**Hand-over after the visit: folding six-rotor drone**

The customer sells field equipment from a catalogue to agricultural colleges, research labs and small spraying contractors. They want a folding six-rotor drone airframe with its drives, for one person to unload and fly. They expect 3,000 a year.

**Flight**
- Payload 10 kg; take-off mass at most 25 kg, the limit of their licence class.
- Wheelbase 1,407 mm between opposite motors, because their flight-control settings are tuned to it.
- Hover at take-off within 2.9 kW, and 15 minutes in the air while a spray tank empties. Tell them what a load that stays aboard gets.

**What it must take**
- Buyers' own tanks, spreaders and instrument boxes, up to 300 × 300 × 200 mm high, slung below on four M6 bolts and fed with 44.4 V through an XT60 plug. Spray nozzles hang under the rotors.
- The battery pack they already stock: 22.2 V, 16 Ah, 190 × 76 × 65 mm, 2 kg.
- A ready-made flight controller and two 42 g satellite antennas with compasses, which need open sky and distance from heavy currents.

**Handling**
- Folded, it fits a van shelf of 1,100 × 1,000 mm, 750 mm high. Folding needs no tools, and the arms stay put when it is carried or laid on its side.
- It survives a set-down at twice its weight, shared by all its feet.
- Mud, dust, spray and sun; no immersion or pressure washing.
- A college technician can change one arm with hand tools.

**Money and maker**
- Aim for 1,200 euros ex works, without packs and avionics.
- The maker is a plastics moulder with a small machine room. Its moulds have no slanted slides, and it doesn't run carbon-filled plastics.

**Design reasoning**

## What 25 kg asks of each rotor

Hover takes 25 × 9.81 / 6 = 41 N per rotor. I design for 118 N at full throttle, 2.9 times that, for gusts and climbing. An arm then sees:

- 118 × 0.376 m = 44 N m at the fold, 328 mm from the centre
- 118 × 0.540 m = 64 N m where it leaves the body, at radius 164

A set-down at twice the weight puts 123 N on each of four legs.

## Choices that fix the layout

In a regular hexagon, neighbouring rotors stand half the wheelbase apart, 703.5 mm. Ideal hover power with 584 mm propellers is 6 × 41^1.5 / √(2 × 1.225 × 0.268) = 1.94 kW. At 67% overall efficiency that is 2.9 kW.

| Choice | Taken | Alternative | Why it loses |
|---|---|---|---|
| Propeller | 23 inch, 119 mm between tips | 21 inch | 2.9 × 23/21 = 3.2 kW |
| | | 26 inch | only 43 mm between tips for arm flex and blade lag |
| Fold | sideways, vertical pivot | downward | lift works on the hinge; pods hang 46 mm above the mud |
| Lock | threaded sleeve with taper | latch or pin | 0.1 mm of play on a 36 mm knuckle is 1 mm at the rotor |
| Packs | two in series, 65 A in hover | two in parallel | 131 A, and no 44.4 V for the payload |
| Body | one ribbed moulding | stacked carbon plates and tube clamps | more pieces and handwork, against the cost aim |

## An arm that folds but doesn't rattle

The inner arm is an aluminium tube, 35 × 40 × 1.2 mm. Its shape can't turn in its sockets, and its flats, at least 9 mm wide, seat clinch nuts, so no screw crosses the cable's way. Even if the full moment reached the outer body screws, the drilled section would see 66 N m / 1,300 mm³ = 51 MPa.

The outer arm is a 30 × 27 mm carbon tube: 118 × 320 / 778 = 49 MPa at its rivet holes, even if the hinge round them relieved nothing. It is bonded and riveted into the outer hinge.

The two hinge halves together form a spigot with a 44 × 6 mm thread and a 5° taper. The sleeve screws over both, draws the taper tight and takes the bending off the M5 pivot. It lets go after about three turns and slides along the arm, where it stays captive. Each arm folds 112° and snaps into a clip on the next hinge.

## Drives

Direct drive needs no gearbox. In hover each motor takes 483 W. At 85% efficiency and 61 turns a second that is 1.07 N m, against 1.2 rated; the windings' heat has to be measured. Full thrust needs 1.07 × 118 / 41 = 3.1 N m, over the motor's peak rating of 3, so the controllers' current limit must hold it to about 115 N.

The shaft runs in two sealed 10 × 22 × 6 mm bearings. A 30 N wave spring pushes the lower outer ring upward, the way lift acts, so neither bearing runs unloaded. Lift passes through the upper bearing into a shoulder of the stator carrier.

Blades pivot so that they fold along the arm. I estimate 2.1 kN of pull on each pivot at 6,200 rpm. The blade's 11 mm thick eye bears on an 8 mm bush with 2,100 / 88 = 24 MPa. The bush stands in both hub and top plate, which keeps shear off its screw; it is steel, since twice the pull bends it with about 220 MPa, too much for a plain aluminium spacer. Carbon-filled nylon is ruled out here, so the eye is 28 mm across in glass-filled nylon. Twice the pull, the usual proof for propellers, would put 126 MPa beside the bore of an 8 mm thick eye, above the 110 or so of moist PA6-GF30. At 11 mm the section there grows from 128 to 186 mm², which makes it 126 × 128 / 186 = 87 MPa.

The pod's two die-cast shells clamp the carbon tube, and the finned lower one cools the speed controller. A flat seat under the clamp, 62 mm inward of the rotor's axis, meets a spray nozzle's stem. On either side of it a boss tapped M3 ends level with the seat, so that a flat bracket can hold the stem.

## Six sockets without slanted slides

Four of the arms enter at a slant to the mould's sides. The body therefore has troughs open from above, crossed by hoops, and the sockets are milled through those hoops. Drains in each trough let water out before it reaches the electrical well.

## Load, packs and feet

Legs splay 20° to skids on foam sleeves. Cross tubes tie the legs and carry the battery tray. Lugs on the four leg clamps take the M6 bolts, 124 × 291 mm apart. Below the lugs 253 mm is free, and 318 mm between the legs at that height.

At set-down a leg bends with 123 × 134 mm = 16.5 N m, or 61 MPa in 20 × 1 mm tube, even without help from the cross tubes.

## Wiring and antennas

Two packs hold 710 Wh. Their leads rise into a power board with a fuse for each arm. Full throttle draws about 310 A; the packs give 480 A, and the main plugs 400 A for 10 s. The flight controller holds the sum to 180 A after that.

Each arm's loom passes through an 18 mm eye in each hinge half. Folding moves the eyes some 34 mm farther apart and bends the loom besides, so an arch in the well gives 37 mm of slack.

The antennas stand on masts at radius 288, about 185 mm above the arms' axes and clear of the propellers.

## Materials and processes

| Pieces | Material | Process and what it asks |
|---|---|---|
| Body, well cover, hinges, sleeve, leg fittings, tray saddles, mast bases | PA6-GF30 | moulded: draft, ribs; body sockets milled, sleeve thread turned |
| Blades | PA6-GF30 | moulded |
| Canopy | ASA | moulded, straight pull |
| Arm clip | acetal | moulded; springs |
| Lenses | PC | moulded |
| Root collar; gasket, skid sleeves | EPDM; foam | moulded; cut |
| Pod shells, bell cap, propeller hub | aluminium A380 | die-cast; seats machined |
| Stator carrier, spacers | aluminium 6061-T6 | turned |
| Shaft | stainless 303 | turned, ground |
| Inner tubes, legs, skids, cross tubes | aluminium 6061-T6 | sawn, drilled |
| Tray, avionics plate; hub plate | aluminium 5052-H32 | laser-cut; stamped |
| Masts | stainless 304 | sawn, drilled |
| Boards | FR4 | etched; power board varnished |

Bought: carbon tubes, motor parts, bearings, speed controllers, packs, avionics, plugs and fasteners.

## Building and repairing it

1. Set the body's inserts; fit the power board on its cover from below.
2. Build each motor, pod and arm on the bench; push the arm into the body, screw it from above and below, plug it in.
3. Assemble the skids and legs, join them by the cross tubes and screw them under the body.
4. Slide in the tray; fit avionics, masts, propellers, canopy and packs.

To change an arm, take out the packs, take off the canopy, lift the avionics plate, pull the arm's power and signal plugs and undo four screws. On the two arms with masts the antenna's lead comes off too, once the glued gasket is lifted over it.

## Check against the brief

| Target | Verdict |
|---|---|
| Payload 10 kg | missed on present estimate: 9.2 kg within the take-off limit, though thrust reaches 2.8 times the weight at 25 kg |
| Take-off at most 25 kg | missed on present estimate: the 13.4 kg budget gives 23.4, but the pieces add up to about 15.1 plus 0.65 of cables, so 25.75. Weigh the first one; until then carry 9.2 kg. Before release the frame must lose 0.75 kg and what any thicker spigots and sleeves add, first in the body, the pod shells and the hinges away from their threads; how far their walls can thin has to be worked out against the loads above |
| Wheelbase 1,407 mm | met: 2 × 703.5 mm |
| Hover 2.9 kW | to be tested; no margin, and it asks a high 0.67 / 0.85 = 79% of the propellers. If they fall short, the blades must be reshaped |
| 15 minutes, tank emptying | to be tested: power falls to about 1.35 kW at a landing mass of 15 kg, so some 525 of 710 Wh; a heavier frame and tank take more. A load that stays aboard gets about 12 minutes |
| Load room, M6, XT60 | met: 318 mm wide, 253 high, open fore and aft, for 300 × 300 × 200 |
| Nozzles under the rotors | met: each pod has a seat for a stem and two M3 bosses, 39 mm apart, for its bracket. A 200 g nozzle weighs 0.2 × 9.81 = 2 N, so each screw carries 1 N |
| Antennas | open sky met; the compasses' distance from the leads to be tested |
| Stocked pack | size met: two take 190 × 152 mm of the 220 × 190 tray. The customer must confirm that theirs give 480 A |
| Folded size | met: about 960 × 870 × 663 mm, on a shelf of 1,100 × 1,000 × 750 |
| Unloaded by one person | to be tried: about 15.75 kg with packs, 11.8 without |
| No tools to fold | met: sleeves, blades and clips are worked by hand |
| Arms stay folded | to be tested on the clips |
| Set-down | to be tested: legs see 61 MPa, but each also pulls with 123 × 152 mm = 18.7 N m on four M3 inserts in the body |
| Mud, dust, spray and sun | to be tested; nylon, acetal and PC must be ordered in UV-stabilised grades |
| Arm change | met: 2 and 3 mm hex keys free the arm, and a 2.5 mm one moves its propeller or mast to the new arm; on the arms with masts the gasket is glued down again |
| 1,200 euros | not costed: moulds, castings, bought parts and hours must be priced for 3,000 a year; moulded body and fittings, die-cast drive parts and one 20 mm tube size for the gear serve it |

Weak spots:
- The thread's root on the inner hinge, an estimated 64 MPa at one and a half times full thrust, needs a bending test. An arm lost here brings the craft down, so if moist, warm nylon fails that load, the spigot's wall must be thickened and the sleeve widened.
- The blade eye sees an estimated 43 MPa beside its bore, and 87 at twice the pull. A thrown blade can kill, so it needs an overspeed test before a first flight. Nylon 9 to 11 mm thick may also hide voids, which take away from the section that bears the pull, so the eyes of the first mouldings must be sawn through and looked at.
- Some rib junctions in the body are 6 to 7 mm thick and may sink; a filling study must show whether they need coring out before the mould is cut.

These changes named above aren't in the model yet: its frame is still 0.75 kg too heavy, the current limit for 115 N isn't set, and its plastics aren't specified as UV-stabilised. It also has the present spigots, sleeves, blades and rib junctions, which change only if the tests or the filling study ask for it.

design.py (build123d, millimetres) builds the pieces and their assembly, and ends with product, the parts list, where each made piece names the folder of its shop programs. Its other words: bodies: what moves as one, the first standing still; joins: how the copies of a body hold; joints: a tree, each at 0 in the pose drawn; stops: copies that meet at the end of a range; followers: pushed along until they touch; cables: drawn only; order: each copy with the way it comes from, and how far; show: about six seconds of the product at work; limbs: a latch, tab or flap that bends as part of its piece; carries: the load of its use; yearly: how many are made in a year; spec: the ratings, loads, sizes and flows of such a product; drives: what moves each axis; tools: tool points with their payload; balances: it walks, flies, swims or balances. Part 1 of 3:

FILE: design.py
"""The nose points to +x."""
import math
from functools import cache

from build123d import *


# Layout. Radii run from the centre, heights from the plane of the arms.
ARM_Z = 470
ARMS = [30 + 60 * k for k in range(6)]
ROTOR_R = 1407 / 2
FOLD_R, FOLD_Y, FOLD = 328, 27, 112
DRAFT, RIB_DRAFT, DIE_DRAFT = 1, 0.6, 2.5
CORNER_R, TIGHT_R = 1, 0.6  # inside corners of the mouldings, and those with little room
M3_CLEAR, M4_CLEAR = 3.4, 4.5
INSERT_D, INSERT_L = 4, 5  # M3 brass insert
CLINCH_HOLE, WASHER_T = {3: 4.2, 4: 5.4}, {3: 0.5, 4: 0.8}  # self-clinching nuts and ISO 7089 washers, by thread

# Body
FACE_R, FACE_HALF = 164, 31
NOSE_X, NOSE_HALF = 166, 42
NOTCH = (62, 134)
RIM_Z, CHINE_Z, KEEL_Z, KEEL_INSET = 30, -28, -48, 13
WALL, RIB = 2.8, 1.4
SLIT_FLOOR_Z, PAD_GUSSET = KEEL_Z + 7, 0.7
HOOPS = (74, 91, 108, 125, 143)
TUNNEL_HALF, TUNNEL_Z = 19.6, 23.2
WELL = 56  # across the flats, halved
WELL_BOSS_R, WELL_SCREWS = 65, (60, 120, 240, 300)
ROOT_BOLTS, ROOT_SEAT = (108, 143), 23.7
YOKE_T = 3
TROUGH_DRAINS, DRAIN_HOLE = [(66, 5), (83, 5)], 3
POST_R, POST_Z, BOSS_D = 155, 37, 8
LAMP_Z = 19
WHIP_AT, WHIP_Z, WHIP_D, WHIP_HOLE, WHIP_STUB = 0.55, 17, 6, 6.2, WALL + 3.5
GASKET_T, GASKET_GAP, GASKET_W = 3, 2, 3.5  # foam, squeezed by a third
CANOPY_WASHER_T, GNSS_LEAD_D, GNSS_LEAD_X = 0.5, 3.5, -45
COVER_T, GROMMET_HOLE, COVER_DRAINS = 2, 12, [(13, 0), (42, 0)]
CANOPY_T, CANOPY_WELL_D = 2, 8.2
CANOPY_BOSS_D, CANOPY_COVE = 10.9, 0.8
CANOPY_SLOT_L = 4.4  # radial: each screw has 0.7 each way for the unequal shrinkage of canopy and body
GATE_FLAT_W, GATE_FLAT_H = 18, 3  # on the canopy's tail
# Canopy rows: x, height and half width of the spine, half width at the foot of the shoulder.
CANOPY = [(-180, 14, 42, 62), (-135, 24, 45, 72), (-90, 37, 47, 84), (-45, 44, 49, 104), (0, 46, 51, 116), (45, 43, 52, 116), (90, 34, 53, 112), (135, 21, 55, 106), (180, 12, 57, 100)]
CHEEK = [(-2, 56), (32, 104), (98, 98), (112, 56)]

# Arms
TUBE_W, TUBE_H, TUBE_R = 35, 40, 13
TUBE_WALL = 1.2
TUBE_FROM, TUBE_PLAY = 92.5, 0.1
SOCKET_FROM, CABLE_WAY, MOUTH = 99, 22, 0.8
LEAD_IN = 0.5
COLLAR_D, COLLAR_L, GRIP = 55, 14, 0.6
CARBON_D, CARBON_BORE = 30, 27  # standard 30 mm arm tube

# Fold. x runs outward from the pivot.
SOCKET_X, SOCKET_WALL, FLOOR_T = -64, 2.8, 4
HINGE_BOLTS, SIDE_BOLTS, SEAT_BOSS_D, SEAT_BOSS_H = (-55, -25), (-51, -21), 7.2, 1.7
GUIDE_D, GUIDE_Y, GUIDE_FLARE = 18, 4.5, 1.5  # the loom's eye in each half, wide enough for its plug
CHEEK_RIBS = (-15.5, -11.7, -7.9)
LUG_IN, LUG_OUT, LUG_X, KNUCKLE_R, SHIM_T = 19, 25, 8, 6, 1
KNUCKLE_WEB = 5
BARREL_R, BARREL_L = 18, 70
CARBON_X, BOND_LINE, RIVET_X = 12, 0.05, 56
RIVET_HOLE, RIVET_HEAD, RIVET_SINK, RIVET_SEAT = 3.3, 6.7, 1, BARREL_R - 0.4  # countersunk blind rivet 3.2
THREAD_R, THREAD_ROOT, LEAD, FLANK, GROOVE_W = 22, 20.4, 6, 15, 1.9  # trapezoidal thread 44 x 6
THREAD_FROM, THREAD_TO, CONE_FROM, CONE_TO, CONE = 9, 30, 36, 48, 5
THREAD_PLAY, SPLIT = 0.2, 2
SHELL_WRAP, SHELL_WRAP_TO, SHELL_GAP = 6.5, 20, 3  # at its root the inner half's shell reaches over and under the barrel
SHELL_FLARE, RIDGE_OVERRUN = 2, 30  # degrees: of the shell's flanks, and of its thread past the half turn
SLEEVE_FROM, SLEEVE_TO, SLEEVE_R, RELIEF_FROM, SLEEVE_TURNS = 11.5, 60, 25.5, 28, 7  # the sleeve can run on 2.5 to draw its taper tight
CLIP_AT, CLIP_T, CLIP_HALF, CLIP_FORK = (2, -33), 11, 25, 12
CLIP_HOLE, CLIP_RANGE = 3.2, (-184, 3)
JAW_T, JAW_ROOT, JAW_MOUTH, JAW_LIP = 2.9, 4, 28.2, 18  # the jaws spread 0.9 each, and let the tube go at 27 N; its arm pulls with 10 N
JAW_Z = math.sqrt((CARBON_D / 2 + 0.05) ** 2 - JAW_ROOT ** 2)
TONGUE_X, TONGUE_T, TONGUE_END, TONGUE_GAP = 6, 2.8, -8, 1.5  # the clip's detent
DETENT_D, DETENT_DEPTH, DETENT_L = 2.4, 0.5, 5
# Waffle ribs: distance from the clip's pivot, half height of the pockets.
WAFFLE = [(12, 23), (20, 21), (27.5, 18), (35, 15.5), (43, 14)]

# Pod. The origin lies on the rotor's axis.
POD_R, POD_WALL, POD_NOSE, POD_THROAT, CLAMP_X = 37, 2.2, 43, -46, -90
DECK_Z, POD_FLOOR, FIN_Z, FIN_PITCH = 13, -13.5, -19, 5
FLOOR_Z = POD_FLOOR + POD_WALL
CLAMP_GAP, CLAMP_BOSS_Z = 0.3, 8
CLAMP_SCREWS = [(x, y) for x in (-85.5, -77.5) for y in (-19.5, 19.5)]
POD_SCREWS, POD_SCREW_Z = [(21, -22), (21, 22)], -14
POD_PIN_X, POD_PIN_D, POD_PIN_L = -65, 3, 4
CLAMP_HOOPS, STEM_SEAT_X, STEM_SEAT_D = (-50, -46, -42), -62, 13
STEM_SCREWS = [(STEM_SEAT_X, -19.5), (STEM_SEAT_X, 19.5)]  # tapped M3, for the bracket of a nozzle's stem
PHASE_X, PHASE_PITCH, DRAIN_AT, DRAIN_D = -26.3, 3.3, (-31, 10), 2.5
LENS_W, LENS_H, LENS_L, LENS_T, LENS_Z = 28, 11, 5, 1.3, -6.5
LAMP_BOARD, LAMP_LEAD_X = (22, 7, 1), 8
LAMP_LEADS = (LAMP_LEAD_X - 0.9, LAMP_LEAD_X + 0.9)

# Motor: 62 x 15 stator, 24 slots, 28 poles
STATOR_D, STACK, SLOTS, POLES = 62, 15, 24, 28
STATOR_Z, SEAT_D, FOOT_D, SPIGOT_D, SPIGOT_H = 18, 38, 42, 25, 1.5
BEARING_BORE, BEARING_D, BEARING_W, RACE_D = 10, 22, 6, 13.8  # sealed ball bearing 6900, clearance C3
RECESS_Z = DECK_Z - SPIGOT_H - 0.5  # the motor seats on its foot; the floor of the pod's recess seats the wave spring
SPRING_H = 1.2  # wave spring, 2.1 free: it presses the lower outer ring up with 30 N, the way that lift acts
BEARINGS_Z, LIP_D, CARRIER_TOP = (RECESS_Z + SPRING_H, 28.5), 19, 36
MOTOR_SCREW_R = 15.5
BELL_D, BELL_FROM, BELL_SEAM, BELL_TOP, YOKE_BORE = 70, 15, 36, 44, 66.8
CAP_SPIGOT_Z, CAP_BOSS_Z, CAP_T, VENT_Z = 34, 37.2, 2.5, 39.7
PILOT_D, PILOT_H = 14, 2.5
HUB_SCREW_R, SPARE_SCREW_R = 11.5, 13
CENTRE_HOLE, CENTRE_DEPTH = 3.3, 5
SHAFT_D, CAP_BORE = BEARING_BORE + 0.004, BEARING_BORE + 0.03  # k5 and a bond line
BEARING_SEAT, SLIDING_SEAT = BEARING_D - 0.01, BEARING_D + 0.01  # M7 for the upper outer ring, H7 for the lower
SHAFT_END, SHAFT_THREAD, SHAFT_DRILL = BEARINGS_Z[0] + 0.3, 11, 14  # ends short, so that its screw clamps rings, spacer and bell
SHAFT_RELIEF_W, SHAFT_RELIEF_D = 0.9, 9.6

# Propeller, 23 x 8.8 inch
PROP_R, PROP_PITCH = 292, 223.5
PIVOT_R, EYE_D, EYE_T, EYE_WEB, EYE_BOSS_D = 26, 28, 11, 9, 14  # a blade pulls 2.1 kN at top speed, 43 MPa beside the bore
BUSH_D, BUSH_L, BUSH_SEAT, PIVOT_HOLE = 8, 18, 8.03, 8.1  # the bush stands in hub and plate, and takes the blade's pull
BLADE_SHIM_D, BLADE_SHIM_T, WAVE_GAP = 14, 0.5, 0.6  # a wave spring, 1.1 free, gives the pivot its friction with 25 N
HUB_T, HUB_W, HUB_BOSS_D, HUB_BOSS_Z, HUB_PLATE_T = 5, 18, 15, 9, 3
EYE_STACK = EYE_T + 2 * BLADE_SHIM_T
HUB_H = HUB_BOSS_Z + EYE_STACK + WAVE_GAP
BUSH_Z = HUB_H + HUB_PLATE_T - BUSH_L
BLADE_RANGE = (-100, 100)
# Blade rows: distance from the pivot, leading edge, trailing edge, thickness, edge land, share of the full twist, rise.
BLADE = [(2, 11, -11, 8.4, 4.2, 0, 0), (14, 11.3, -11.3, 8.4, 4.2, 0, 0), (24, 12, -12.5, 7.2, 3.2, 0.08, 0), (36, 14.5, -18, 5.7, 1.9, 0.45, 1),
         (52, 18, -28, 4.5, 1.3, 0.85, 3), (75, 20, -33, 4, 1.2, 1, 4), (105, 19, -32, 3.7, 1.1, 1, 4), (140, 17, -28, 3.3, 1, 1, 4),
         (175, 15, -24, 2.9, 1, 1, 4), (208, 12, -20, 2.5, 1, 1, 4), (235, 9, -16, 2.1, 1, 1, 4), (254, 4, -13, 1.7, 1, 1, 4),
         (PROP_R - PIVOT_R, -3, -11, 1.3, 1, 1, 4)]

# Landing gear
LEG_D, LEG_WALL, SPLAY = 20, 1, 20
LEG_X, LEG_Y, PAD_Z = 62, 103, -34
LEG_SCREWS = [(x, y) for x in (-18, 18) for y in (-15, 12)]
FOOT_T, SOCKET_L, LEG_FROM, FITTING_D = 4, 54, 9, 25
PINCH_Z, PINCH_Y, PINCH_HALF, SLIT_Z, EAR_Z = (-34, -47), -15.5, 5.3, -22, -52
LEG_BOLT_Z = -50
TEE_HALF, TEE_L, TEE_SEAT, TEE_BOLT = 22, 44, 15, 31
TEE_FIT = (0.1, 0.5)  # play and draft of the bores
TEE_LEAD_IN = 0.3
PAYLOAD_EYE, PAYLOAD_HOLE, PAYLOAD_LUG_T = (-13.5, 20), 6.6, 4  # for an M6 bolt at each leg
SKID_L, FOAM_D, FOAM_L = 514, 35, 170
CROSS_Z = -190
TRAY_L, TRAY_W, TRAY_T, TRAY_BOLT_Y = 220, 190, 2, 87
SADDLE_W, SADDLE_T, SADDLE_EAR, SADDLE_BOLT, SADDLE_GAP = 12, 3, 5, 18, 0.4
SADDLE_FLARE = 3  # of its flanks, along which the mould's halves shut
PACK = (190, 76, 65)  # 6S 16 Ah
STRAP_X, STRAP_W, STRAP_T = 30, 20, 1.5
CUSHION_X, CUSHION_W, CUSHION_T = 80, 20, 2

# Avionics
PLATE_T = 1.5
BOARD_Z, BOARD_T, BOARD_R, OUTLET_R = -40, 2, 50, 43
BOARD_SCREWS = [(x, y) for x in (-22, 22) for y in (-38, 38)]
MAIN_LEADS, AUX_LEADS, PAYLOAD_OUTLET = [(0, 10.5), (0, -10.5)], [(46, 2.5), (46, -2.5)], (-45, 0)
VOLTS, MAIN_LEAD_D, MAIN_LEAD_HOLE = 44.4, 8, 5.5
XT60, XT60_L, XT60_PITCH = (15.6, 8.2), 16, 7.2
MR60, MR60_L, MR60_PITCH = (20, 8), 16, 6.5
QS10, QS10_L, QS10_PITCH = (36, 17), 36, 18
# The mast's first mode lies near 73 Hz: over the rotors' 45 to 61 turns a second in hover, and under their blades' 89 to 122.
MAST_D, MAST_BORE, MAST_L = 6, 4, 148
MAST_SEAT, MAST_FOOT_T, MAST_SKIRT, MAST_BASE_D, MAST_BASE_H = 6, 3.7, 2, 15, 36
MAST_PIN_D, MAST_PIN_L, MAST_PINS = 2, 12, (12, MAST_L - 5)  # they keep the compass's heading
MAST_ARMS = (1, 4)


def sin(a):
    return math.sin(math.radians(a))


def cos(a):
    return math.cos(math.radians(a))


def tan(a):
    return math.tan(math.radians(a))


def turned(point, angle):
    return (point[0] * cos(angle) - point[1] * sin(angle), point[0] * sin(angle) + point[1] * cos(angle))


def ring_of(radius, count, start=0):
    return [turned((radius, 0), start + 360 * k / count) for k in range(count)]


def box_of(x0, x1, y0, y1):
    return [(x0, y0), (x1, y0), (x1, y1), (x0, y1)]


def anticlockwise(points):
    area = sum(a[0] * b[1] - b[0] * a[1] for a, b in zip(points, points[1:] + points[:1]))
    return points if area > 0 else points[::-1]


def inset(points, by):
    """A polygon with every side moved inward."""
    points, moved = anticlockwise(points), []
    for a, b, c in zip(points[-1:] + points[:-1], points, points[1:] + points[:1]):
        n, m = (Vector(p[1] - q[1], q[0] - p[0]).normalized() for p, q in ((a, b), (b, c)))
        step = (n + m) * (by / (1 + n.dot(m)))
        moved.append((b[0] + step.X, b[1] + step.Y))
    return moved


def all_round(quarter):
    half = quarter + [(-x, y) for x, y in quarter[::-1]]
    return half + [(-x, -y) for x, y in half]


RIM_QUARTER = [(NOSE_X, NOSE_HALF), turned((FACE_R, -FACE_HALF), 30), turned((FACE_R, FACE_HALF), 30), NOTCH, (FACE_HALF, FACE_R)]
RIM = all_round(RIM_QUARTER)
POCKET_RIM = all_round([(NOSE_X, (FACE_R - NOSE_X * cos(30)) / sin(30)), *RIM_QUARTER[2:]])  # inside, an arm's face runs straight on to nose or tail
WELL_BOSSES = [turned((WELL_BOSS_R, 0), a) for a in WELL_SCREWS]
LEGS = [(x, turn) for turn in (0, 180) for x in (-LEG_X, LEG_X)]
PAD_INSERTS = [turned((x + u, LEG_Y + v), turn) for x, turn in LEGS for u, v in LEG_SCREWS]
SKID_Z = FOAM_D / 2 - ARM_Z
SKID_ALONG = (PAD_Z - SKID_Z) / cos(SPLAY)
CROSS_ALONG = (PAD_Z - CROSS_Z) / cos(SPLAY)
LEG_L = SKID_ALONG - TEE_SEAT - LEG_FROM
CROSS_SEAT = TEE_SEAT + 3
CROSS_L = 2 * (LEG_Y + CROSS_ALONG * sin(SPLAY) - CROSS_SEAT)
TRAY_Z = CROSS_Z + LEG_D / 2
TUBE_L = FOLD_R - FLOOR_T - TUBE_FROM
CARBON_L = ROTOR_R + POD_THROAT - FOLD_R - CARBON_X
SOCKET_HALF_W, SOCKET_HALF_H = TUBE_W / 2 + SOCKET_WALL, TUBE_H / 2 + SOCKET_WALL
MOTOR_SCREWS = ring_of(MOTOR_SCREW_R, 4, 45)
HUB_SCREWS, SPARE_SCREWS = ring_of(HUB_SCREW_R, 4, 45), ring_of(SPARE_SCREW_R, 4)
VENTS = range(15, 360, 30)
# The clip reaches square to the folded tube of the arm before it.
FOLDED_TUBE = turned((FOLD_R + FOLD_Y * sin(FOLD), FOLD_Y - FOLD_Y * cos(FOLD)), -60)
CLIP_OPEN = FOLD - 60 - 90
CLIP_REACH = (FOLDED_TUBE[0] - FOLD_R - CLIP_AT[0]) * cos(CLIP_OPEN) + (FOLDED_TUBE[1] - CLIP_AT[1]) * sin(CLIP_OPEN)
UP = (Align.CENTER, Align.CENTER, Align.MIN)
ALONG_Y = Plane((0, 0, 0), x_dir=(0, 0, 1), z_dir=(0, 1, 0))


def whip_seat(side):
    """The place on the body's flank, z outward, where a radio whip passes through."""
    a, b = (Vector(-x, side * y, WHIP_Z) for x, y in (NOTCH, RIM_QUARTER[2]))
    along = (b - a).normalized()
    out = Vector(along.Y, -along.X) * side
    return Plane(a + (b - a) * WHIP_AT - out * (RIM_Z - WHIP_Z) * tan(DRAFT), x_dir=-along * side, z_dir=out - Vector(0, 0, tan(DRAFT)))


TAIL_SEAT = Plane((-NOSE_X + (RIM_Z - LAMP_Z) * tan(DRAFT), 0, LAMP_Z), x_dir=(0, -1, 0), z_dir=(-1, 0, -tan(DRAFT)))


# ---- Features that several pieces share

def tiers(*levels, on=Plane.XY):
    """A solid with flat faces through (outline, height) levels."""
    rings = [[on.from_local_coords((*p, z)) for p in anticlockwise(points)] for points, z in levels]
    sides = [[a[k - 1], a[k], b[k], b[k - 1]] for a, b in zip(rings, rings[1:]) for k in range(len(a))]
    return Solid(Shell([Face(Wire.make_polygon(corners)) for corners in (rings[0], *sides, rings[-1])]))


def drafted(points, z0, z1, angle, on=Plane.XY):
    """The outline at z0, drawn to z1 and narrowing by the angle; a negative angle widens."""
    return tiers((points, z0), (inset(points, abs(z1 - z0) * tan(angle)), z1), on=on)


def lathe(profile, on=Plane.XY):
    """A solid of revolution from (radius, height) corners, about the plane's normal."""
    with BuildPart() as solid:
        with BuildSketch(Plane(on.origin, x_dir=on.x_dir, z_dir=-on.y_dir)):
            Polygon(*anticlockwise(profile), align=None)
        revolve(axis=Axis(on.origin, on.z_dir))
    return solid.part


def pin(d, z0, z1, angle=0, at=(0, 0), on=Plane.XY):
    """A boss or core pin of diameter d at z0, narrowing toward z1."""
    spot = Plane(on.from_local_coords((*at, 0)), x_dir=on.x_dir, z_dir=on.z_dir)
    return lathe([(0, z0), (d / 2, z0), (d / 2 - abs(z1 - z0) * tan(angle), z1), (0, z1)], spot)


def rib(a, b, z0, z1, thick=RIB, angle=RIB_DRAFT, on=Plane.XY):
    """A rib from a to b, with its tip at z0 and its root at z1."""
    n = Vector(a[1] - b[1], b[0] - a[0]).normalized() * thick / 2
    return drafted([(p[0] + s * n.X, p[1] + s * n.Y) for p, s in ((a, -1), (b, -1), (b, 1), (a, 1))], z0, z1, -angle, on)


def tube_shape(x0, grow0, x1, grow1):
    """The inner tube's section along x, grown on all sides."""
    with BuildPart() as solid:
        for x, grow in ((x0, grow0), (x1, grow1)):
            with BuildSketch(Plane.YZ.offset(x)):
                RectangleRounded(TUBE_W + 2 * grow, TUBE_H + 2 * grow, TUBE_R + grow)
        loft(ruled=True)
    return solid.part


def tube_core(mouth, floor):
    """A drafted socket for the inner tube, less the four parallel lands that carry it."""
    with BuildPart() as core:
        add(tube_shape(floor, TUBE_PLAY + 0.1, mouth, TUBE_PLAY + 0.1 + abs(mouth - floor) * tan(0.55)))
        for turn, half in ((0, TUBE_H / 2), (90, TUBE_W / 2), (180, TUBE_H / 2), (270, TUBE_W / 2)):
            with BuildSketch(Plane.YZ.offset(floor)):
                Polygon(*[turned(p, turn) for p in box_of(-3, 3, half + TUBE_PLAY, half + 2)], align=None)
            extrude(amount=mouth - floor, mode=Mode.SUBTRACT)
    return core.part


def round_tube(d, bore, length):
    with BuildPart() as tube:
        with BuildSketch():
            Circle(d / 2)
            Circle(bore / 2, mode=Mode.SUBTRACT)
        extrude(amount=length)
    return tube.part


def at_arms(*solids):
    return [Rot(0, 0, a) * solid for a in ARMS for solid in solids]


def corners_of(core, mouth_z, least=20):
    """The edges of a core that would leave a notch in the moulding: convex by so many degrees at least, and off the core's mouth."""
    sides = {}
    for face in core.faces():
        for edge in face.edges():
            if abs(edge.center().Z - mouth_z) > 0.01:
                sides.setdefault(edge, []).append((face.normal_at(edge @ 0.5), edge % 0.5))
    pairs = [(edge, *pair) for edge, pair in sides.items() if len(pair) == 2]
    return [edge for edge, (n, along), (m, _) in pairs if n.get_angle(m) > least and n.cross(m).dot(along) > 0]


def rounded(core, mouth_z, radius=None):
    """A core with its corners filleted; one that runs out into a slit takes the tight radius."""
    tight = min(edge.length for edge in core.edges()) < 3 * CORNER_R
    return core.fillet(radius or (TIGHT_R if tight else CORNER_R), corners_of(core, mouth_z))


# ---- Body

def hull(less, top, bottom, rim=RIM):
    """The body's outside, or the room inside its skin: a drafted wall over a chamfer."""
    chine = (RIM_Z - CHINE_Z) * tan(DRAFT)
    slope = (KEEL_INSET - chine) / (CHINE_Z - KEEL_Z)
    knee = CHINE_Z + less * 0.3
    return tiers((inset(rim, less + chine + (knee - bottom) * slope), bottom), (inset(rim, less + chine), knee), (inset(rim, less - (top - RIM_Z) * tan(DRAFT)), top))


def bay(angle, r0, r1):
    """The field between two arms, from rib to rib."""
    return [turned((r, side * TUNNEL_HALF), angle - side * 30) for r, side in ((r0, 1), (r1, 1), (r1, -1), (r0, -1))]


def well_outline(grow=0):
    return ring_of((WELL + grow) / cos(30), 6)


def spider_web(tip, root, hoops):
    """Hoops round the well, two spokes on each arm and one between the arms."""
    ribs = at_arms(*[rib((WELL, y), (FACE_R, y), tip, root, RIB + 0.6) for y in (-TUNNEL_HALF, TUNNEL_HALF)], rib(turned((WELL, 0), 30), turned((NOSE_X, 0), 30), tip, root))
    for r in hoops:
        line = [turned((r, y), a) for a in ARMS for y in (-TUNNEL_HALF, TUNNEL_HALF)]
        ribs.append(drafted(inset(line, -RIB / 2), tip, root, -RIB_DRAFT) - drafted(inset(line, RIB / 2), tip, root, RIB_DRAFT))
    return ribs


def under_skin():
    """The skin under an arm's socket, and all that lies above it."""
    with BuildPart() as block:
        with BuildSketch(Plane.YZ.offset(WELL)):
            with Locations((0, 45 - TUNNEL_Z)):
                RectangleRounded(TUBE_W + 6.4, 90, TUBE_R + 3.2)
            Rectangle(2 * TUNNEL_HALF, 200, mode=Mode.INTERSECT)
        extrude(amount=FACE_R - WELL)
    return block.part


def trough():  # open from above between the hoops and the yoke, which carry the tube, for want of slanted slides
    with BuildPart() as block:
        with BuildSketch(Plane.YZ.offset(WELL)):
            Rectangle(2 * TUNNEL_HALF, 200)
            with Locations((0, 45 - TUNNEL_Z + WALL)):
                RectangleRounded(TUBE_W + 3, 90, TUBE_R + 1.5, mode=Mode.SUBTRACT)
        extrude(amount=FACE_R - WELL)
    return block.part


def leg_recess(x, turn, grow=0):
    outline = [turned(p, turn) for p in box_of(x - 25 - grow, x + 25 + grow, LEG_Y - 23 - grow, FACE_R)]
    return drafted(outline, PAD_Z + grow, KEEL_Z - 1, -12)


def pad_gusset(x, turn):
    """Joins the corner of a leg's recess to the spoke that it all but meets, and floors the slits beside it."""
    side = math.copysign(1, x)
    with BuildPart() as gusset:
        add(Pos(side * PAD_GUSSET, -PAD_GUSSET) * leg_recess(x, 0, WALL))
        add(drafted(box_of(x, side * NOSE_X, 0, FACE_R), KEEL_Z, SLIT_FLOOR_Z, 0))
        add(drafted(bay(90 - side * 30, HOOPS[2], HOOPS[3]), KEEL_Z, 0, 0), mode=Mode.INTERSECT)
    return Rot(0, 0, turn) * gusset.part


def body_bosses(end, root_d):
    """The bosses of the arms' screws and of the well's, on the side of the body that ends at this height."""
    return [*at_arms(*[pin(root_d, end, 1 - TUNNEL_Z, -RIB_DRAFT, (r, 0)) for r in ROOT_BOLTS]), *[pin(BOSS_D, end, 0, -RIB_DRAFT, at) for at in WELL_BOSSES]]


def canopy_posts(foot):
    return at_arms(pin(BOSS_D, POST_Z, foot, -RIB_DRAFT, (POST_R, 0)))


@cache
def upper_pockets():
    top, floor = RIM_Z + 1, KEEL_Z + WALL
    with BuildPart() as deck:  # the web at the arms' level, on the wall that rises from the keel
        add(drafted(inset(POCKET_RIM, KEEL_INSET), KEEL_Z, WALL / 2, RIB_DRAFT))
        add(drafted(RIM, KEEL_Z, SLIT_FLOOR_Z, 0))
        add([drafted(bay(a, HOOPS[1], 200), KEEL_Z, top, 0) for a in WELL_SCREWS], mode=Mode.SUBTRACT)
        add(at_arms(drafted(box_of(WELL, FACE_R, -TUNNEL_HALF, TUNNEL_HALF), KEEL_Z, top, 0)), mode=Mode.SUBTRACT)
    with BuildPart() as room:
        add(hull(WALL, top, floor, POCKET_RIM))
        add([deck.part, *at_arms(trough()), *[leg_recess(x, turn, WALL) for x, turn in LEGS]], mode=Mode.SUBTRACT)
        add([pad_gusset(x, turn) for x, turn in LEGS], mode=Mode.SUBTRACT)
        add([drafted(bay(a, HOOPS[1], HOOPS[-1]), KEEL_Z, top, 0) for a in (0, 180)], mode=Mode.SUBTRACT)  # flat pads for the avionics
        add(drafted(well_outline(WALL), top, KEEL_Z, -RIB_DRAFT), mode=Mode.SUBTRACT)
        add(spider_web(top, KEEL_Z, HOOPS), mode=Mode.SUBTRACT)
        add(at_arms(rib((ROOT_BOLTS[0], 0), (FACE_R, 0), top, KEEL_Z), rib((ROOT_BOLTS[1], 0), (FACE_R, 0), top, KEEL_Z, 3.6)), mode=Mode.SUBTRACT)
        add(at_arms(rib((POST_R, -TUNNEL_HALF), (POST_R, TUNNEL_HALF), top, KEEL_Z, YOKE_T)), mode=Mode.SUBTRACT)  # a yoke behind the mouth, where the thrust bears
        add([*body_bosses(top, 12.6), *canopy_posts(1 - TUNNEL_Z)], mode=Mode.SUBTRACT)
    return [rounded(pocket, top) for pocket in room.solids()]


@cache
def lower_pockets():
    bottom, roof = KEEL_Z - 1, RIM_Z - WALL
    with BuildPart() as room:
        add(drafted(inset(POCKET_RIM, KEEL_INSET + WALL), bottom, -WALL / 2, RIB_DRAFT))
        add([drafted(bay(a, HOOPS[1], HOOPS[-1]), -WALL, roof, 0) for a in (0, 180)])
        add([*at_arms(under_skin()), *[drafted(bay(a, HOOPS[1], 200), bottom, RIM_Z, 0) for a in WELL_SCREWS]], mode=Mode.SUBTRACT)
        add(drafted(well_outline(WALL), bottom, RIM_Z, -RIB_DRAFT), mode=Mode.SUBTRACT)
        add(spider_web(bottom, RIM_Z, HOOPS[1:]), mode=Mode.SUBTRACT)
        add(at_arms(rib((WELL, 0), (FACE_R, 0), bottom, 0)), mode=Mode.SUBTRACT)
        add(at_arms(*[drafted(box_of(151, FACE_R - WALL - 1, y - 2.9, y + 2.9), bottom, 0, RIB_DRAFT) - under_skin() for y in (-14.8, -7.4, 0, 7.4, 14.8)]))  # slots in the chamfer
        add(body_bosses(bottom, 13), mode=Mode.SUBTRACT)
    return [rounded(pocket, bottom) for pocket in room.solids()]


def well_core(end):
    """Half of the well, from the arms' level to that height, round the bosses in its corners."""
    with BuildPart() as core:
        add(drafted(well_outline(), 0, end, -DRAFT))
        add([pin(BOSS_D, end, 0, -RIB_DRAFT, at) for at in WELL_BOSSES], mode=Mode.SUBTRACT)
        fillet([edge for edge in corners_of(core.part, end) if abs(edge.center().Z) > 1], CORNER_R)
    return core.part


def lead_notches():
    """Ways for the two antenna leads, which fill them level with the rim; the gasket closes over them."""
    r = GNSS_LEAD_D / 2 + 0.05
    return [pin(2 * r, side * 135, side * 160, at=(RIM_Z - r, GNSS_LEAD_X), on=ALONG_Y).fuse(drafted(box_of(GNSS_LEAD_X - r, GNSS_LEAD_X + r, side * 135, side * 160), RIM_Z - r, RIM_Z + 1, -DRAFT))
            for side in (-1, 1)]


def insert_seat(at, z, way, depth):
    """An insert's hole, cored on to the depth of its boss."""
    r, straight = INSERT_D / 2, INSERT_L + 1
    return Pos(*at, z) * lathe([(0, 0), (r, 0), (r, way * straight), (r - (depth - straight) * tan(RIB_DRAFT), way * depth), (0, way * depth)])


@cache
def make_body(machined=True):
    with BuildPart() as body:
        add(hull(0, RIM_Z, KEEL_Z))
        add(canopy_posts(RIM_Z))
        add([well_core(RIM_Z + 1), well_core(KEEL_Z - 1), *[rounded(leg_recess(x, turn), KEEL_Z - 1) for x, turn in LEGS]], mode=Mode.SUBTRACT)
        for turn in (0, 180):  # short ribs on the nose and tail chamfers
            add([tiers(*[([turned(p, turn) for p in box_of(NOSE_X - KEEL_INSET - 1.5, x, y - w, y + w)], z) for x, w, z in ((NOSE_X - KEEL_INSET + 1, 0.9, KEEL_Z + 1), (NOSE_X - 1.3, 1.1, CHINE_Z - 3))])
                 & (hull(-3, RIM_Z, KEEL_Z) - hull(1, RIM_Z, KEEL_Z)) for y in range(-36, 37, 12)])
        add([*lead_notches(), *at_arms(pin(4, -TUNNEL_Z - 1, 2, RIB_DRAFT, (POST_R, 0)))], mode=Mode.SUBTRACT)  # lead ways, and the cores of the posts
        add(at_arms(*[pin(DRAIN_HOLE, -TUNNEL_Z - 1, WALL + 1 - TUNNEL_Z, DRAFT, at) for at in TROUGH_DRAINS]), mode=Mode.SUBTRACT)  # what runs in along an arm leaves before the well
        for r in ROOT_BOLTS:  # a screw seat above and below
            add(at_arms(pin(M4_CLEAR, ROOT_SEAT, -ROOT_SEAT, 0, (r, 0)), *[pin(9.5, side * ROOT_SEAT, z, -RIB_DRAFT, (r, 0)) for side, z in ((1, RIM_Z), (-1, KEEL_Z))]), mode=Mode.SUBTRACT)
        add([insert_seat(at, POST_Z, -1, 32) for at in ring_of(POST_R, 6, ARMS[0])], mode=Mode.SUBTRACT)
        add([insert_seat(at, z, way, 38) for at in WELL_BOSSES for z, way in ((RIM_Z, -1), (KEEL_Z, 1))], mode=Mode.SUBTRACT)
        if machined:
            add(at_arms(tube_shape(SOCKET_FROM, TUBE_PLAY, FACE_R - MOUTH, TUBE_PLAY).fuse(tube_shape(FACE_R - MOUTH, TUBE_PLAY, FACE_R, TUBE_PLAY + MOUTH)),
                        pin(CABLE_WAY, WELL - 2, SOCKET_FROM, on=Plane.YZ)), mode=Mode.SUBTRACT)
            add([pin(WHIP_HOLE, 1, -WALL - 1, on=seat) for seat in (whip_seat(1), whip_seat(-1))], mode=Mode.SUBTRACT)
            add(pin(5, 1, -WALL - 1, at=(LAMP_LEAD_X, 0), on=TAIL_SEAT), mode=Mode.SUBTRACT)
        add([*upper_pockets(), *lower_pockets()], mode=Mode.SUBTRACT)
        add([pin(BOSS_D, PAD_Z + 9, PAD_Z + 1, -DRAFT, at) for at in PAD_INSERTS])
        add([insert_seat(at, PAD_Z, 1, 7) for at in PAD_INSERTS], mode=Mode.SUBTRACT)
    return body.part


def canopy_form(less):
    """A broad spine, shoulders that fall to a low brim, and a faceted cheek on each side of the nose."""
    with BuildPart() as form:
        for x, spine, spine_half, foot in CANOPY:
            step, brim = spine * 0.16, min(13, spine * 0.6 + 2)
            half = [(180, -5), (180, brim - 3), (foot, brim), ((foot + spine_half) / 2 + 6, (brim + spine - step - 3) / 2), (spine_half + 8, spine - step - 2), (spine_half, spine - 2)]
            with BuildSketch(Plane.YZ.offset(x)):
                Polygon(*[(y, z - less) for y, z in [*half, (0, spine), *[(-y, z) for y, z in half[::-1]]]], align=None)
        loft()
        for side in (1, -1):
            slope = Plane((0, 0, 55.5 - less), x_dir=(1, 0, -0.127), z_dir=(0.127, side * 0.284, 1))
            corners = [slope.to_local_coords(Vector(x, side * y, 55.5 - less - 0.127 * x - 0.284 * y)) for x, y in CHEEK]
            cheek = drafted(inset([(c.X, c.Y) for c in corners], less / 2), 0, -12, -45)
            add(slope.location * (rounded(cheek, -12, CANOPY_T) if less else cheek))  # rounded inside
        add(drafted(inset(RIM, less), -less, 60, 3), mode=Mode.INTERSECT)
    return form.part


CANOPY_Z = RIM_Z + GASKET_GAP
CANOPY_SEAT = POST_Z + CANOPY_T - CANOPY_Z


def canopy_slots():
    with BuildPart() as slots:
        with BuildSketch():
            with PolarLocations(POST_R, len(ARMS), ARMS[0]):
                SlotOverall(CANOPY_SLOT_L, M3_CLEAR)
        extrude(amount=CANOPY_SEAT)
    return slots.solids()


@cache
def make_canopy():
    posts, skin = ring_of(POST_R, 6, ARMS[0]), CANOPY_T * 1.1
    with BuildPart() as room:
        add(canopy_form(skin))
        fillet(corners_of(room.part, -skin, 50), CANOPY_COVE)  # where the roof meets the skirt
        add([pin(CANOPY_BOSS_D, CANOPY_SEAT - CANOPY_T, 30, -3, at) for at in posts], mode=Mode.SUBTRACT)
    with BuildPart() as canopy:
        add(canopy_form(0))
        add(drafted(box_of(-NOSE_X, 1 - NOSE_X, -GATE_FLAT_W / 2, GATE_FLAT_W / 2), 0, GATE_FLAT_H, 0))  # flat for the gate, which lies above the gasket
        add(room.part, mode=Mode.SUBTRACT)
        add([pin(CANOPY_WELL_D, CANOPY_SEAT, 30, -3, at) for at in posts], mode=Mode.SUBTRACT)
        add(canopy_slots(), mode=Mode.SUBTRACT)
    return canopy.part


def make_gasket():
    with BuildPart() as gasket:
        with BuildSketch():
            Polygon(*RIM, align=None)
            Polygon(*inset(RIM, GASKET_W), align=None, mode=Mode.SUBTRACT)
        extrude(amount=GASKET_T)
    return gasket.part


PLATE_OUTLINE = ring_of(WELL_BOSS_R + 7, 6)
PLATE_SLOTS = [(-46, 0), (46, 0)]
PLATE_SLOT = (34, 12)


def make_avionics_plate():
    with BuildPart() as plate:
        with BuildSketch() as outline:
            Polygon(*PLATE_OUTLINE, align=None)
            fillet(outline.vertices(), 6)
            with Locations(*WELL_BOSSES):
                Circle(M3_CLEAR / 2, mode=Mode.SUBTRACT)
            with Locations(*PLATE_SLOTS):
                SlotOverall(*PLATE_SLOT, rotation=90, mode=Mode.SUBTRACT)
        extrude(amount=PLATE_T)
    return plate.part


def keyed(size, less=0):
    """The outline of a power plug: the two corners at its minus pole, toward -x, are cut off as on the standard XT60, so that it can't be reversed."""
    x, y, cut = size[0] / 2, size[1] / 2, size[1] / 3
    return inset([(x, y), (cut - x, y), (-x, y - cut), (-x, cut - y), (cut - x, -y), (x, -y)], less)


def cover_openings():
    round_ones = [pin(d, -COVER_T, 0, 0, at) for d, places in ((GROMMET_HOLE, MAIN_LEADS), (M3_CLEAR, WELL_BOSSES), (DRAIN_HOLE, COVER_DRAINS)) for at in places]
    return [*round_ones, Pos(*PAYLOAD_OUTLET) * Rot(0, 0, 90) * drafted(keyed(XT60, -0.3), -COVER_T, 0, -3)]


def make_well_cover():
    """Closes and drains the well from below, and carries the power board; a lip enters the well."""
    top = BOARD_Z - KEEL_Z
    with BuildPart() as cover:
        add(drafted(PLATE_OUTLINE, 0, -COVER_T, 3))
        add([pin(6, top, 0, -DRAFT, at) for at in BOARD_SCREWS])
        add([rib(a, b, 2.5, 0, RIB, DRAFT) for a, b in zip(BOARD_SCREWS, [BOARD_SCREWS[k] for k in (1, 3, 0, 2)])])
        add(at_arms(rib((WELL - 0.4, -26), (WELL - 0.4, 26), 3, 0, RIB, 3)))
        add([pin(2.4, top, -0.4, 0, at) for at in BOARD_SCREWS], mode=Mode.SUBTRACT)
        add(cover_openings(), mode=Mode.SUBTRACT)
    return cover.part


BOARD_OUTLINE = ring_of(BOARD_R / cos(30), 6)


def make_power_board():
    with BuildPart() as board:
        with BuildSketch():
            Polygon(*BOARD_OUTLINE, align=None)
            with Locations(*BOARD_SCREWS):
                Circle(1.6, mode=Mode.SUBTRACT)
            with Locations(*[turned((OUTLET_R, side * XT60_PITCH / 2), a) for a in ARMS for side in (1, -1)], *[(PAYLOAD_OUTLET[0], side * XT60_PITCH / 2) for side in (1, -1)]):
                Circle(4.5 / 2, mode=Mode.SUBTRACT)
            with Locations(*MAIN_LEADS):
                Circle(MAIN_LEAD_HOLE / 2, mode=Mode.SUBTRACT)
        extrude(amount=BOARD_T)
    return board.part


def make_lamp_board():
    with BuildPart() as board:
        Box(*LAMP_BOARD, align=UP)
    return board.part


def lens(outline, height):
    with BuildPart() as cup:
        add(drafted(outline, 0, height, 6))
        fillet(cup.edges().group_by(Axis.Z)[-1], 1)
        add(rounded(drafted(inset(outline, LENS_T), 0, height - LENS_T, 6), 0, LENS_T / 2), mode=Mode.SUBTRACT)
    return cup.part


TAIL_LENS = [(-9, -18), (9, -18), (15.5, 2), (15.5, 7), (-15.5, 7), (-15.5, 2)]


def make_tail_lens():
    with BuildPart() as tail:
        add(lens(TAIL_LENS, 6))
        add([rib((x, -14), (x, 4), 6.5, 5.9, 1.4, 20) for x in range(-6, 7, 3)])
    return tail.part


def make_pod_lens():
    return lens(box_of(-LENS_W / 2, LENS_W / 2, -LENS_H / 2, LENS_H / 2), LENS_L)


# ---- Arm

def make_root_collar():
    with BuildPart() as collar:
        add(lathe([(0, 0), (COLLAR_D / 2, 0), (COLLAR_D / 2 - 0.4, COLLAR_L - 1.5), (COLLAR_D / 2 - 1.9, COLLAR_L), (0, COLLAR_L)], Plane.YZ))
        add([rib(turned((COLLAR_D / 2 - 1.2, 0), a), turned((COLLAR_D / 2 + 1, 0), a), 2, COLLAR_L, 1.2, DRAFT, Plane.YZ)
             for middle in (90, 270) for a in range(middle - 49, middle + 50, 7)], mode=Mode.SUBTRACT)
        add(tube_shape(0, -GRIP / 2, COLLAR_L, -GRIP / 2), mode=Mode.SUBTRACT)
    return collar.part


# Short screws hold the tube by each wall, in nuts clinched inside it, and leave its bore to the loom.
# Rows: radius, turn about the tube's axis from the top, thread.
TUBE_NUTS = ([(r, turn, 4) for turn in (0, 180) for r in ROOT_BOLTS] + [(FOLD_R + x, turn, 3) for turn in (0, 180) for x in HINGE_BOLTS]
             + [(FOLD_R + x, turn, 3) for turn in (90, 270) for x in SIDE_BOLTS])


def tube_wall(x, turn, out=0):
    """A place on the inner tube's outside, or that far out from it, z outward."""
    return Rot(turn, 0, 0) * Pos(x, 0, (TUBE_W if turn % 180 else TUBE_H) / 2 + out)


def make_inner_tube():
    with BuildPart() as tube:
        with BuildSketch(Plane.YZ):
            RectangleRounded(TUBE_W, TUBE_H, TUBE_R)
            RectangleRounded(TUBE_W - 2 * TUBE_WALL, TUBE_H - 2 * TUBE_WALL, TUBE_R - TUBE_WALL, mode=Mode.SUBTRACT)
        extrude(amount=TUBE_L)
        for r, turn, d in TUBE_NUTS:
            with Locations(tube_wall(r - TUBE_FROM, turn)):
                Cylinder(CLINCH_HOLE[d] / 2, 4 * TUBE_WALL, mode=Mode.SUBTRACT)
    return tube.part


def make_outer_tube():
    """Drilled in one jig for the hinge's rivets and the pod's pin, which stand the rotor upright."""
    with BuildPart() as tube:
        add(round_tube(CARBON_D, CARBON_BORE, CARBON_L))
        chamfer(tube.faces().sort_by(Axis.Z)[0].outer_wire().edges(), LEAD_IN)  # the end in the hinge
        add(pin(RIVET_HOLE, -CARBON_D, CARBON_D, at=(RIVET_X - CARBON_X, 0), on=ALONG_Y), mode=Mode.SUBTRACT)
        add(pin(POD_PIN_D + 0.1, 0, CARBON_D, at=(CARBON_L + POD_PIN_X - POD_THROAT, 0), on=ALONG_Y), mode=Mode.SUBTRACT)
    return tube.part


def thread_turns(start, count, r0, w0, r1, w1, share=1):
    """Right-hand helix about x, w0 wide at radius r0 and w1 at r1: one solid, or a share of one, for each turn."""
    with BuildPart() as turn:
        with BuildLine():
            Helix(LEAD, LEAD * share, r0)
        with BuildSketch(Plane.XZ):
            Polygon(*anticlockwise([(r0, -w0 / 2), (r1, -w1 / 2), (r1, w1 / 2), (r0, w0 / 2)]), align=None)
        sweep(is_frenet=True)
    return [Plane.YZ.offset(start + k * LEAD).location * turn.part for k in range(count)]


def cone_r(x):
    return THREAD_ROOT - 0.1 - (x - CONE_FROM) * tan(CONE)


def spigot_share(side):
    """The room of one hinge half in the spigot. The shell's edge runs out to the barrel's middle at its tip."""
    gap, root, tip = (side > 0) * SHELL_GAP, -FLOOR_T, CONE_TO + 1
    return drafted([(root, SHELL_WRAP + gap), (SHELL_WRAP_TO, SHELL_WRAP + gap), (tip, gap), (tip, side * 30), (root, side * 30)], -30, 30, 0)


@cache
def spigot_half(side):
    """Half of the threaded, tapered spigot that the two hinge halves form when the arm is straight."""
    over = (side < 0) * RIDGE_OVERRUN
    with BuildPart() as spigot:
        add(lathe([(0, THREAD_FROM), (THREAD_ROOT, THREAD_FROM), (THREAD_ROOT, THREAD_TO), (cone_r(CONE_FROM), CONE_FROM), (cone_r(CONE_TO), CONE_TO), (0, CONE_TO)], Plane.YZ))
        ridges = thread_turns(THREAD_FROM + (side > 0) * LEAD / 2 - LEAD * over / 360, 3, THREAD_ROOT - 0.5, LEAD - GROOVE_W + tan(FLANK),
                              THREAD_R, LEAD - GROOVE_W - 2 * (THREAD_R - THREAD_ROOT) * tan(FLANK), 0.5 + over / 180)
        add([ridge.rotate(Axis.X, -90 * side - over) for ridge in ridges])
        add(spigot_share(side), mode=Mode.INTERSECT)
    return spigot.part


def fan_pockets(side):
    """Pockets between the ribs that fan out from the pivot, and one that cores the bar to the clip."""
    fan = [[(-2.5, 4), (-2.5, 19.5), (0, 19.5), (2, 4)], [(-4.2, 7), (-4.2, 20.5), (-10.5, 13)], [(-6.2, 22), (-12.5, 15), (-14.5, 19), (-14.5, 22.5), (-7.2, 24.5)],
           [(-7.4, 26.2), (-14.5, 24.4), (-14.5, 32), (-7.4, 30)], box_of(3.6, 6.2, 3, 20)]
    bar = drafted(box_of(-0.8, 5.2, -23.4, 0), side * LUG_OUT, side * 1.5, DRAFT) - pin(2 * THREAD_R - 1, -5, 10, on=Plane.YZ)
    return [*[drafted(p, side * LUG_OUT, side * (LUG_IN + 2.8), 2) for p in fan], bar]


LUG_OUTLINE = [(LUG_X, -SPLIT), (LUG_X, FOLD_Y + 5), (LUG_X - 3, FOLD_Y + 8), (-14, FOLD_Y + 8), (-17, FOLD_Y + 5), (-17, 16), (-FLOOR_T, 0), (-FLOOR_T, -SPLIT)]
FOLD_HOLE = 5.2
GUIDE = Plane((0, GUIDE_Y, 0), x_dir=(0, 1, 0), z_dir=(1, 0, 0))


def hinge_socket():
    r = GUIDE_D / 2
    eye = lathe([(0, -FLOOR_T), (r + GUIDE_FLARE, -FLOOR_T), (r - 0.1, GUIDE_FLARE + 0.1 - FLOOR_T), (r - 0.2, 0), (0, 0)], GUIDE)
    return [tube_core(SOCKET_X - 1, -FLOOR_T), eye, tube_shape(SOCKET_X, 1.2, SOCKET_X + 1.2, 0)]


def hinge_trough():
    """The barrel's bed: half round, with flanks that open toward the pivot."""
    r = BARREL_R + 0.1
    foot, lip = turned((0, r), SHELL_FLARE), turned((SHELL_WRAP + SHELL_GAP, r), SHELL_FLARE)
    with BuildPart() as trough:
        with BuildSketch(Plane.YZ):
            with BuildLine():
                ThreePointArc(foot, (-r, 0), (foot[0], -foot[1]))
                Polyline(foot, lip, (lip[0], -lip[1]), (foot[0], -foot[1]))
            make_face()
        extrude(amount=60)
    return trough.part


def socket_outside():
    lean = SOCKET_HALF_H * tan(DRAFT)
    with BuildPart() as outside:
        with BuildSketch(Plane.YZ.offset(SOCKET_X)) as section:
            Polygon((SOCKET_HALF_W, 0), (SOCKET_HALF_W - lean, SOCKET_HALF_H), (lean - SOCKET_HALF_W, SOCKET_HALF_H), (-SOCKET_HALF_W, 0), (lean - SOCKET_HALF_W, -SOCKET_HALF_H), (SOCKET_HALF_W - lean, -SOCKET_HALF_H), align=None)
            fillet([v for v in section.vertices() if abs(v.Y) > 1], TUBE_R + SOCKET_WALL - 0.5)
        extrude(amount=-SOCKET_X - 1)
    return outside.part


def socket_bosses(side):
    """Seats of the two screws on top or underneath, and the round pad between them."""
    seats = [pin(SEAT_BOSS_D, side * (SOCKET_HALF_H + SEAT_BOSS_H), side * (SOCKET_HALF_H - 2), -3, (x, 0)) for x in HINGE_BOLTS]
    return [*seats, pin(12, side * (SOCKET_HALF_H + 1.2), side * (SOCKET_HALF_H - 2), -3, (sum(HINGE_BOLTS) / 2, 0))]


def cheek_ribs():
    """Ribs that tie the two lugs together, behind the folded barrel."""
    tip = FOLD_Y + 4.5
    return [*[rib((-LUG_IN - 1, x), (LUG_IN + 1, x), tip, 10, RIB, RIB_DRAFT, ALONG_Y) for x in CHEEK_RIBS], rib((0, CHEEK_RIBS[0]), (0, CHEEK_RIBS[-1]), tip, 10, RIB, RIB_DRAFT, ALONG_Y)]


DETENT_AT = (CLIP_T + DETENT_D) / 2 - DETENT_DEPTH


@cache
def make_inner_hinge(drilled=True):
    with BuildPart() as hinge:
        add(socket_outside())
        add(tiers(*[(box_of(-LUG_IN - 1, LUG_IN + 1, -FLOOR_T + lean, -lean), y) for y, lean in ((-SPLIT - 1, 0), (FOLD_Y - KNUCKLE_R - 0.5, 0.3))], on=ALONG_Y))  # the socket's floor
        add(pin(2 * THREAD_R - 0.6, -1, THREAD_FROM, on=Plane.YZ) & spigot_share(-1))
        add(spigot_half(-1))
        for side in (1, -1):
            add(tiers((box_of(-FLOOR_T - 0.3, LUG_X + 0.3, -26.3, -SPLIT), 0), (box_of(-FLOOR_T, LUG_X, -26, -SPLIT), side * LUG_OUT)))
            add(drafted(LUG_OUTLINE, side * LUG_IN, side * LUG_OUT, 0))
            add(socket_bosses(side))
            add([pin(SEAT_BOSS_D, side * (SOCKET_HALF_W + SEAT_BOSS_H), side * (SOCKET_HALF_W - 2), -3, (0, x), ALONG_Y) for x in SIDE_BOLTS])
            add(pin(CLIP_T, 0, side * CLIP_FORK, DRAFT, CLIP_AT))
            add(drafted(box_of(CLIP_AT[0] - 2.3, CLIP_AT[0] + 2.3, CLIP_AT[1], -25), 0, side * CLIP_FORK, DRAFT))
            add([Pos(*CLIP_AT) * pin(DETENT_D + 0.1, 0, side * CLIP_FORK, -DRAFT, turned((DETENT_AT, 0), a)) for a in (0, CLIP_OPEN)], mode=Mode.SUBTRACT)  # the clip's notches: parked and working
        add(cheek_ribs())
        add([*fan_pockets(1), *fan_pockets(-1), hinge_trough()], mode=Mode.SUBTRACT)
        add(hinge_socket(), mode=Mode.SUBTRACT)
        add([pin(M3_CLEAR, -30, 30, at=at) for at in (CLIP_AT, *[(x, 0) for x in HINGE_BOLTS])] + [pin(FOLD_HOLE, -30, 30, at=(0, FOLD_Y))], mode=Mode.SUBTRACT)
        add([pin(M3_CLEAR, -30, 30, at=(0, x), on=ALONG_Y) for x in SIDE_BOLTS], mode=Mode.SUBTRACT)
        if drilled:
            add(lathe([(0, -FLOOR_T), (GUIDE_D / 2, -FLOOR_T), (GUIDE_D / 2, -GUIDE_FLARE), (GUIDE_D / 2 + GUIDE_FLARE, 0), (0, 0)], GUIDE), mode=Mode.SUBTRACT)
    return hinge.part


KNUCKLE_HALF = LUG_IN - SHIM_T


def barrel_mouth():
    """The room in which the loom bends, and its flared eye."""
    r, wall = GUIDE_D / 2, CARBON_X - 2.5
    with BuildPart() as room:
        add(lathe([(0, 0), (CARBON_D / 2 + 1.3, 0), (CARBON_D / 2 + 0.2, 1.5), (CARBON_D / 2, wall), (0, wall)], Plane.YZ))
        fillet(room.edges().group_by(Axis.X)[-1], CORNER_R)
    return [room.part, lathe([(0, wall - CORNER_R), (r + 1.3, wall - CORNER_R), (r + 1.2, wall), (r + 0.05, wall + 1.2), (r, CARBON_X), (0, CARBON_X)], GUIDE)]

def barrel_socket():
    """A drafted socket for the carbon tube, less the four parallel lands that line it up while the glue cures."""
    r = CARBON_D / 2 + BOND_LINE
    wide = r + 0.05 + (BARREL_L - CARBON_X) * tan(0.5)
    with BuildPart() as core:
        add(lathe([(0, CARBON_X), (r + 0.05, CARBON_X), (wide, BARREL_L), (0, BARREL_L)], Plane.YZ))
        fillet(core.edges().group_by(Axis.X)[0], TIGHT_R)  # the tube's chamfer clears it
        add([drafted([turned(p, a) for p in box_of(-3, 3, r, r + 2)], CARBON_X, BARREL_L, 0, Plane.YZ) for a in range(0, 360, 90)], mode=Mode.SUBTRACT)
        add(pin(2 * wide + 2 * LEAD_IN, BARREL_L, BARREL_L - 1.5, 40, on=Plane.YZ))
    return core.part


def rivet_seat():
    hole, head = RIVET_HOLE / 2, RIVET_HEAD / 2
    return lathe([(0, 10), (hole, 10), (hole, RIVET_SEAT - RIVET_SINK), (head + 0.05, RIVET_SEAT), (head + 0.15, BARREL_R + 1), (0, BARREL_R + 1)], Plane((RIVET_X, 0, 0)))


@cache
def make_outer_hinge(drilled=True):
    with BuildPart() as hinge:
        add(lathe([(0, 0.3), (BARREL_R - 0.6, 0.3), (BARREL_R, 1), (BARREL_R, BARREL_L - 1), (BARREL_R - 1, BARREL_L), (0, BARREL_L)], Plane.YZ))
        add(spigot_half(1))
        for side in (1, -1):
            add(drafted(box_of(KNUCKLE_R + 0.1 - KNUCKLE_WEB, KNUCKLE_R + 0.1, SPLIT, FOLD_Y), 0, side * KNUCKLE_HALF, RIB_DRAFT))
            add(pin(2 * KNUCKLE_R + 0.3, 0, side * KNUCKLE_HALF, RIB_DRAFT, (0, FOLD_Y)))
        add([*barrel_mouth(), barrel_socket(), rivet_seat(), Rot(180, 0, 0) * rivet_seat()], mode=Mode.SUBTRACT)
        add([pin(FOLD_HOLE, -30, 30, at=(0, FOLD_Y))] if drilled else [pin(FOLD_HOLE - 1, 0, z, -RIB_DRAFT, (0, FOLD_Y)) for z in (-30, 30)], mode=Mode.SUBTRACT)
    return hinge.part


NUT_R, NUT_ROOT = THREAD_ROOT + THREAD_PLAY, THREAD_R + THREAD_PLAY
NUT_TIP = LEAD - GROOVE_W - 2 * (NUT_ROOT - THREAD_ROOT) * tan(FLANK) + THREAD_PLAY
NUT_START = THREAD_FROM - LEAD + 1.5 - LEAD / 2
RELIEF_R = NUT_ROOT + 0.1
NUT_CHAMFER = RELIEF_R - NUT_R  # at both ends of the thread, to below its root


@cache
def make_lock_sleeve(threaded=True):
    with BuildPart() as sleeve:
        add(lathe([(0, SLEEVE_FROM), (SLEEVE_R, SLEEVE_FROM), (SLEEVE_R - 0.5, 43), (SLEEVE_R - 2, 47), (SLEEVE_R - 3, SLEEVE_TO - 1.5), (SLEEVE_R - 4.5, SLEEVE_TO), (0, SLEEVE_TO)], Plane.YZ))
        add([rib(turned((SLEEVE_R - 1, 0), a), turned((SLEEVE_R + 1, 0), a), 16, 47, 1.6, RIB_DRAFT, Plane.YZ)
             for middle in (90, 270) for a in range(middle - 54, middle + 55, 9)], mode=Mode.SUBTRACT)  # two ribbed grips
        add(lathe([(0, SLEEVE_FROM), (NUT_R - 0.05, SLEEVE_FROM), (cone_r(CONE_FROM), CONE_FROM), (cone_r(CONE_TO + 3), CONE_TO + 3), (BARREL_R + 0.3, CONE_TO + 4), (BARREL_R + 0.2, SLEEVE_TO), (0, SLEEVE_TO)], Plane.YZ), mode=Mode.SUBTRACT)
        if threaded:
            add(lathe([(0, SLEEVE_FROM), (RELIEF_R, SLEEVE_FROM), (NUT_R, SLEEVE_FROM + NUT_CHAMFER), (NUT_R, RELIEF_FROM - NUT_CHAMFER), (RELIEF_R, RELIEF_FROM),
                       (RELIEF_R, CONE_FROM), (0, CONE_FROM)], Plane.YZ), mode=Mode.SUBTRACT)
            for groove in thread_turns(NUT_START, 5, NUT_R - 0.5, NUT_TIP + 2 * (NUT_ROOT - NUT_R + 0.5) * tan(FLANK), NUT_ROOT, NUT_TIP):
                add(groove, mode=Mode.SUBTRACT)
    return sleeve.part


def waffle_cells():
    """Four rows of pockets that follow the clip's edge, one in each tine of its fork and one at the root of each jaw; as (z, x)."""
    grid = [[(h0 * a / 2, x0), (h0 * b / 2, x0), (h1 * b / 2, x1), (h1 * a / 2, x1)] for (x0, h0), (x1, h1) in zip(WAFFLE, WAFFLE[1:]) for a, b in ((0, 1), (1, 2))]
    (x0, h0), (x1, h1) = WAFFLE[0], WAFFLE[-1]
    half = [*grid, box_of(CLIP_FORK + 1.5, h0, 3, x0), [(h1 / 2, x1), (h1, x1), (h1, x1 + 7.5), (h1 - 1.5, x1 + 7.5), (h1 / 2, x1 + 3)]]
    return [inset([(side * z, x) for z, x in cell], 0.8) for cell in half for side in (1, -1)]


@cache
def make_arm_clip():
    """A fork on the pivot with a sprung detent in it, a waffled web and a springy jaw for the next arm's tube."""
    seat, lip, mouth = CARBON_D / 2 + 0.05, CLIP_REACH + JAW_LIP, JAW_MOUTH / 2
    throat, slot = CLIP_REACH + math.sqrt(seat ** 2 - mouth ** 2), TONGUE_X + TONGUE_T
    with BuildPart() as clip:
        with BuildSketch(Plane.XZ):
            with BuildLine():
                Line((0, 0), (0, CLIP_HALF))
                Line((0, CLIP_HALF), (10, CLIP_HALF))
                Spline((10, CLIP_HALF), (CLIP_REACH - 20, 16.4), (CLIP_REACH - JAW_ROOT, JAW_Z + JAW_T), (CLIP_REACH + 7, 17.7), (lip, 19.5), tangents=((1, 0), (1, 0.3)))
                Polyline((lip, 19.5), (lip, 17.5), (throat + 0.6, mouth), (CLIP_REACH, mouth), (CLIP_REACH, 0), (0, 0))
            make_face()
            mirror(about=Plane.XZ)
            with Locations((CLIP_REACH, 0)):
                Circle(seat, mode=Mode.SUBTRACT)
            with Locations((0, (TONGUE_END - CLIP_FORK) / 2)):
                Rectangle(2 * slot + TONGUE_GAP, CLIP_FORK + TONGUE_END, mode=Mode.SUBTRACT)
            with Locations((slot + TONGUE_GAP / 2, 0)):
                SlotOverall(2 * CLIP_FORK, TONGUE_GAP, rotation=90, mode=Mode.SUBTRACT)
        extrude(amount=CLIP_T / 2, both=True)
        add(pin(CLIP_T - 0.02, -CLIP_HALF, CLIP_HALF))
        add(drafted(box_of(-10, TONGUE_X, -10, 10), -CLIP_FORK, CLIP_FORK, 0), mode=Mode.SUBTRACT)
        add(pin(DETENT_D, TONGUE_END, TONGUE_END + DETENT_L, at=(DETENT_AT, 0)))
        add([drafted(cell, side * CLIP_T / 2, side * 1.2, 2, ALONG_Y) for cell in waffle_cells() for side in (1, -1)], mode=Mode.SUBTRACT)
        add(pin(CLIP_HOLE, -30, 30), mode=Mode.SUBTRACT)
    return clip.part
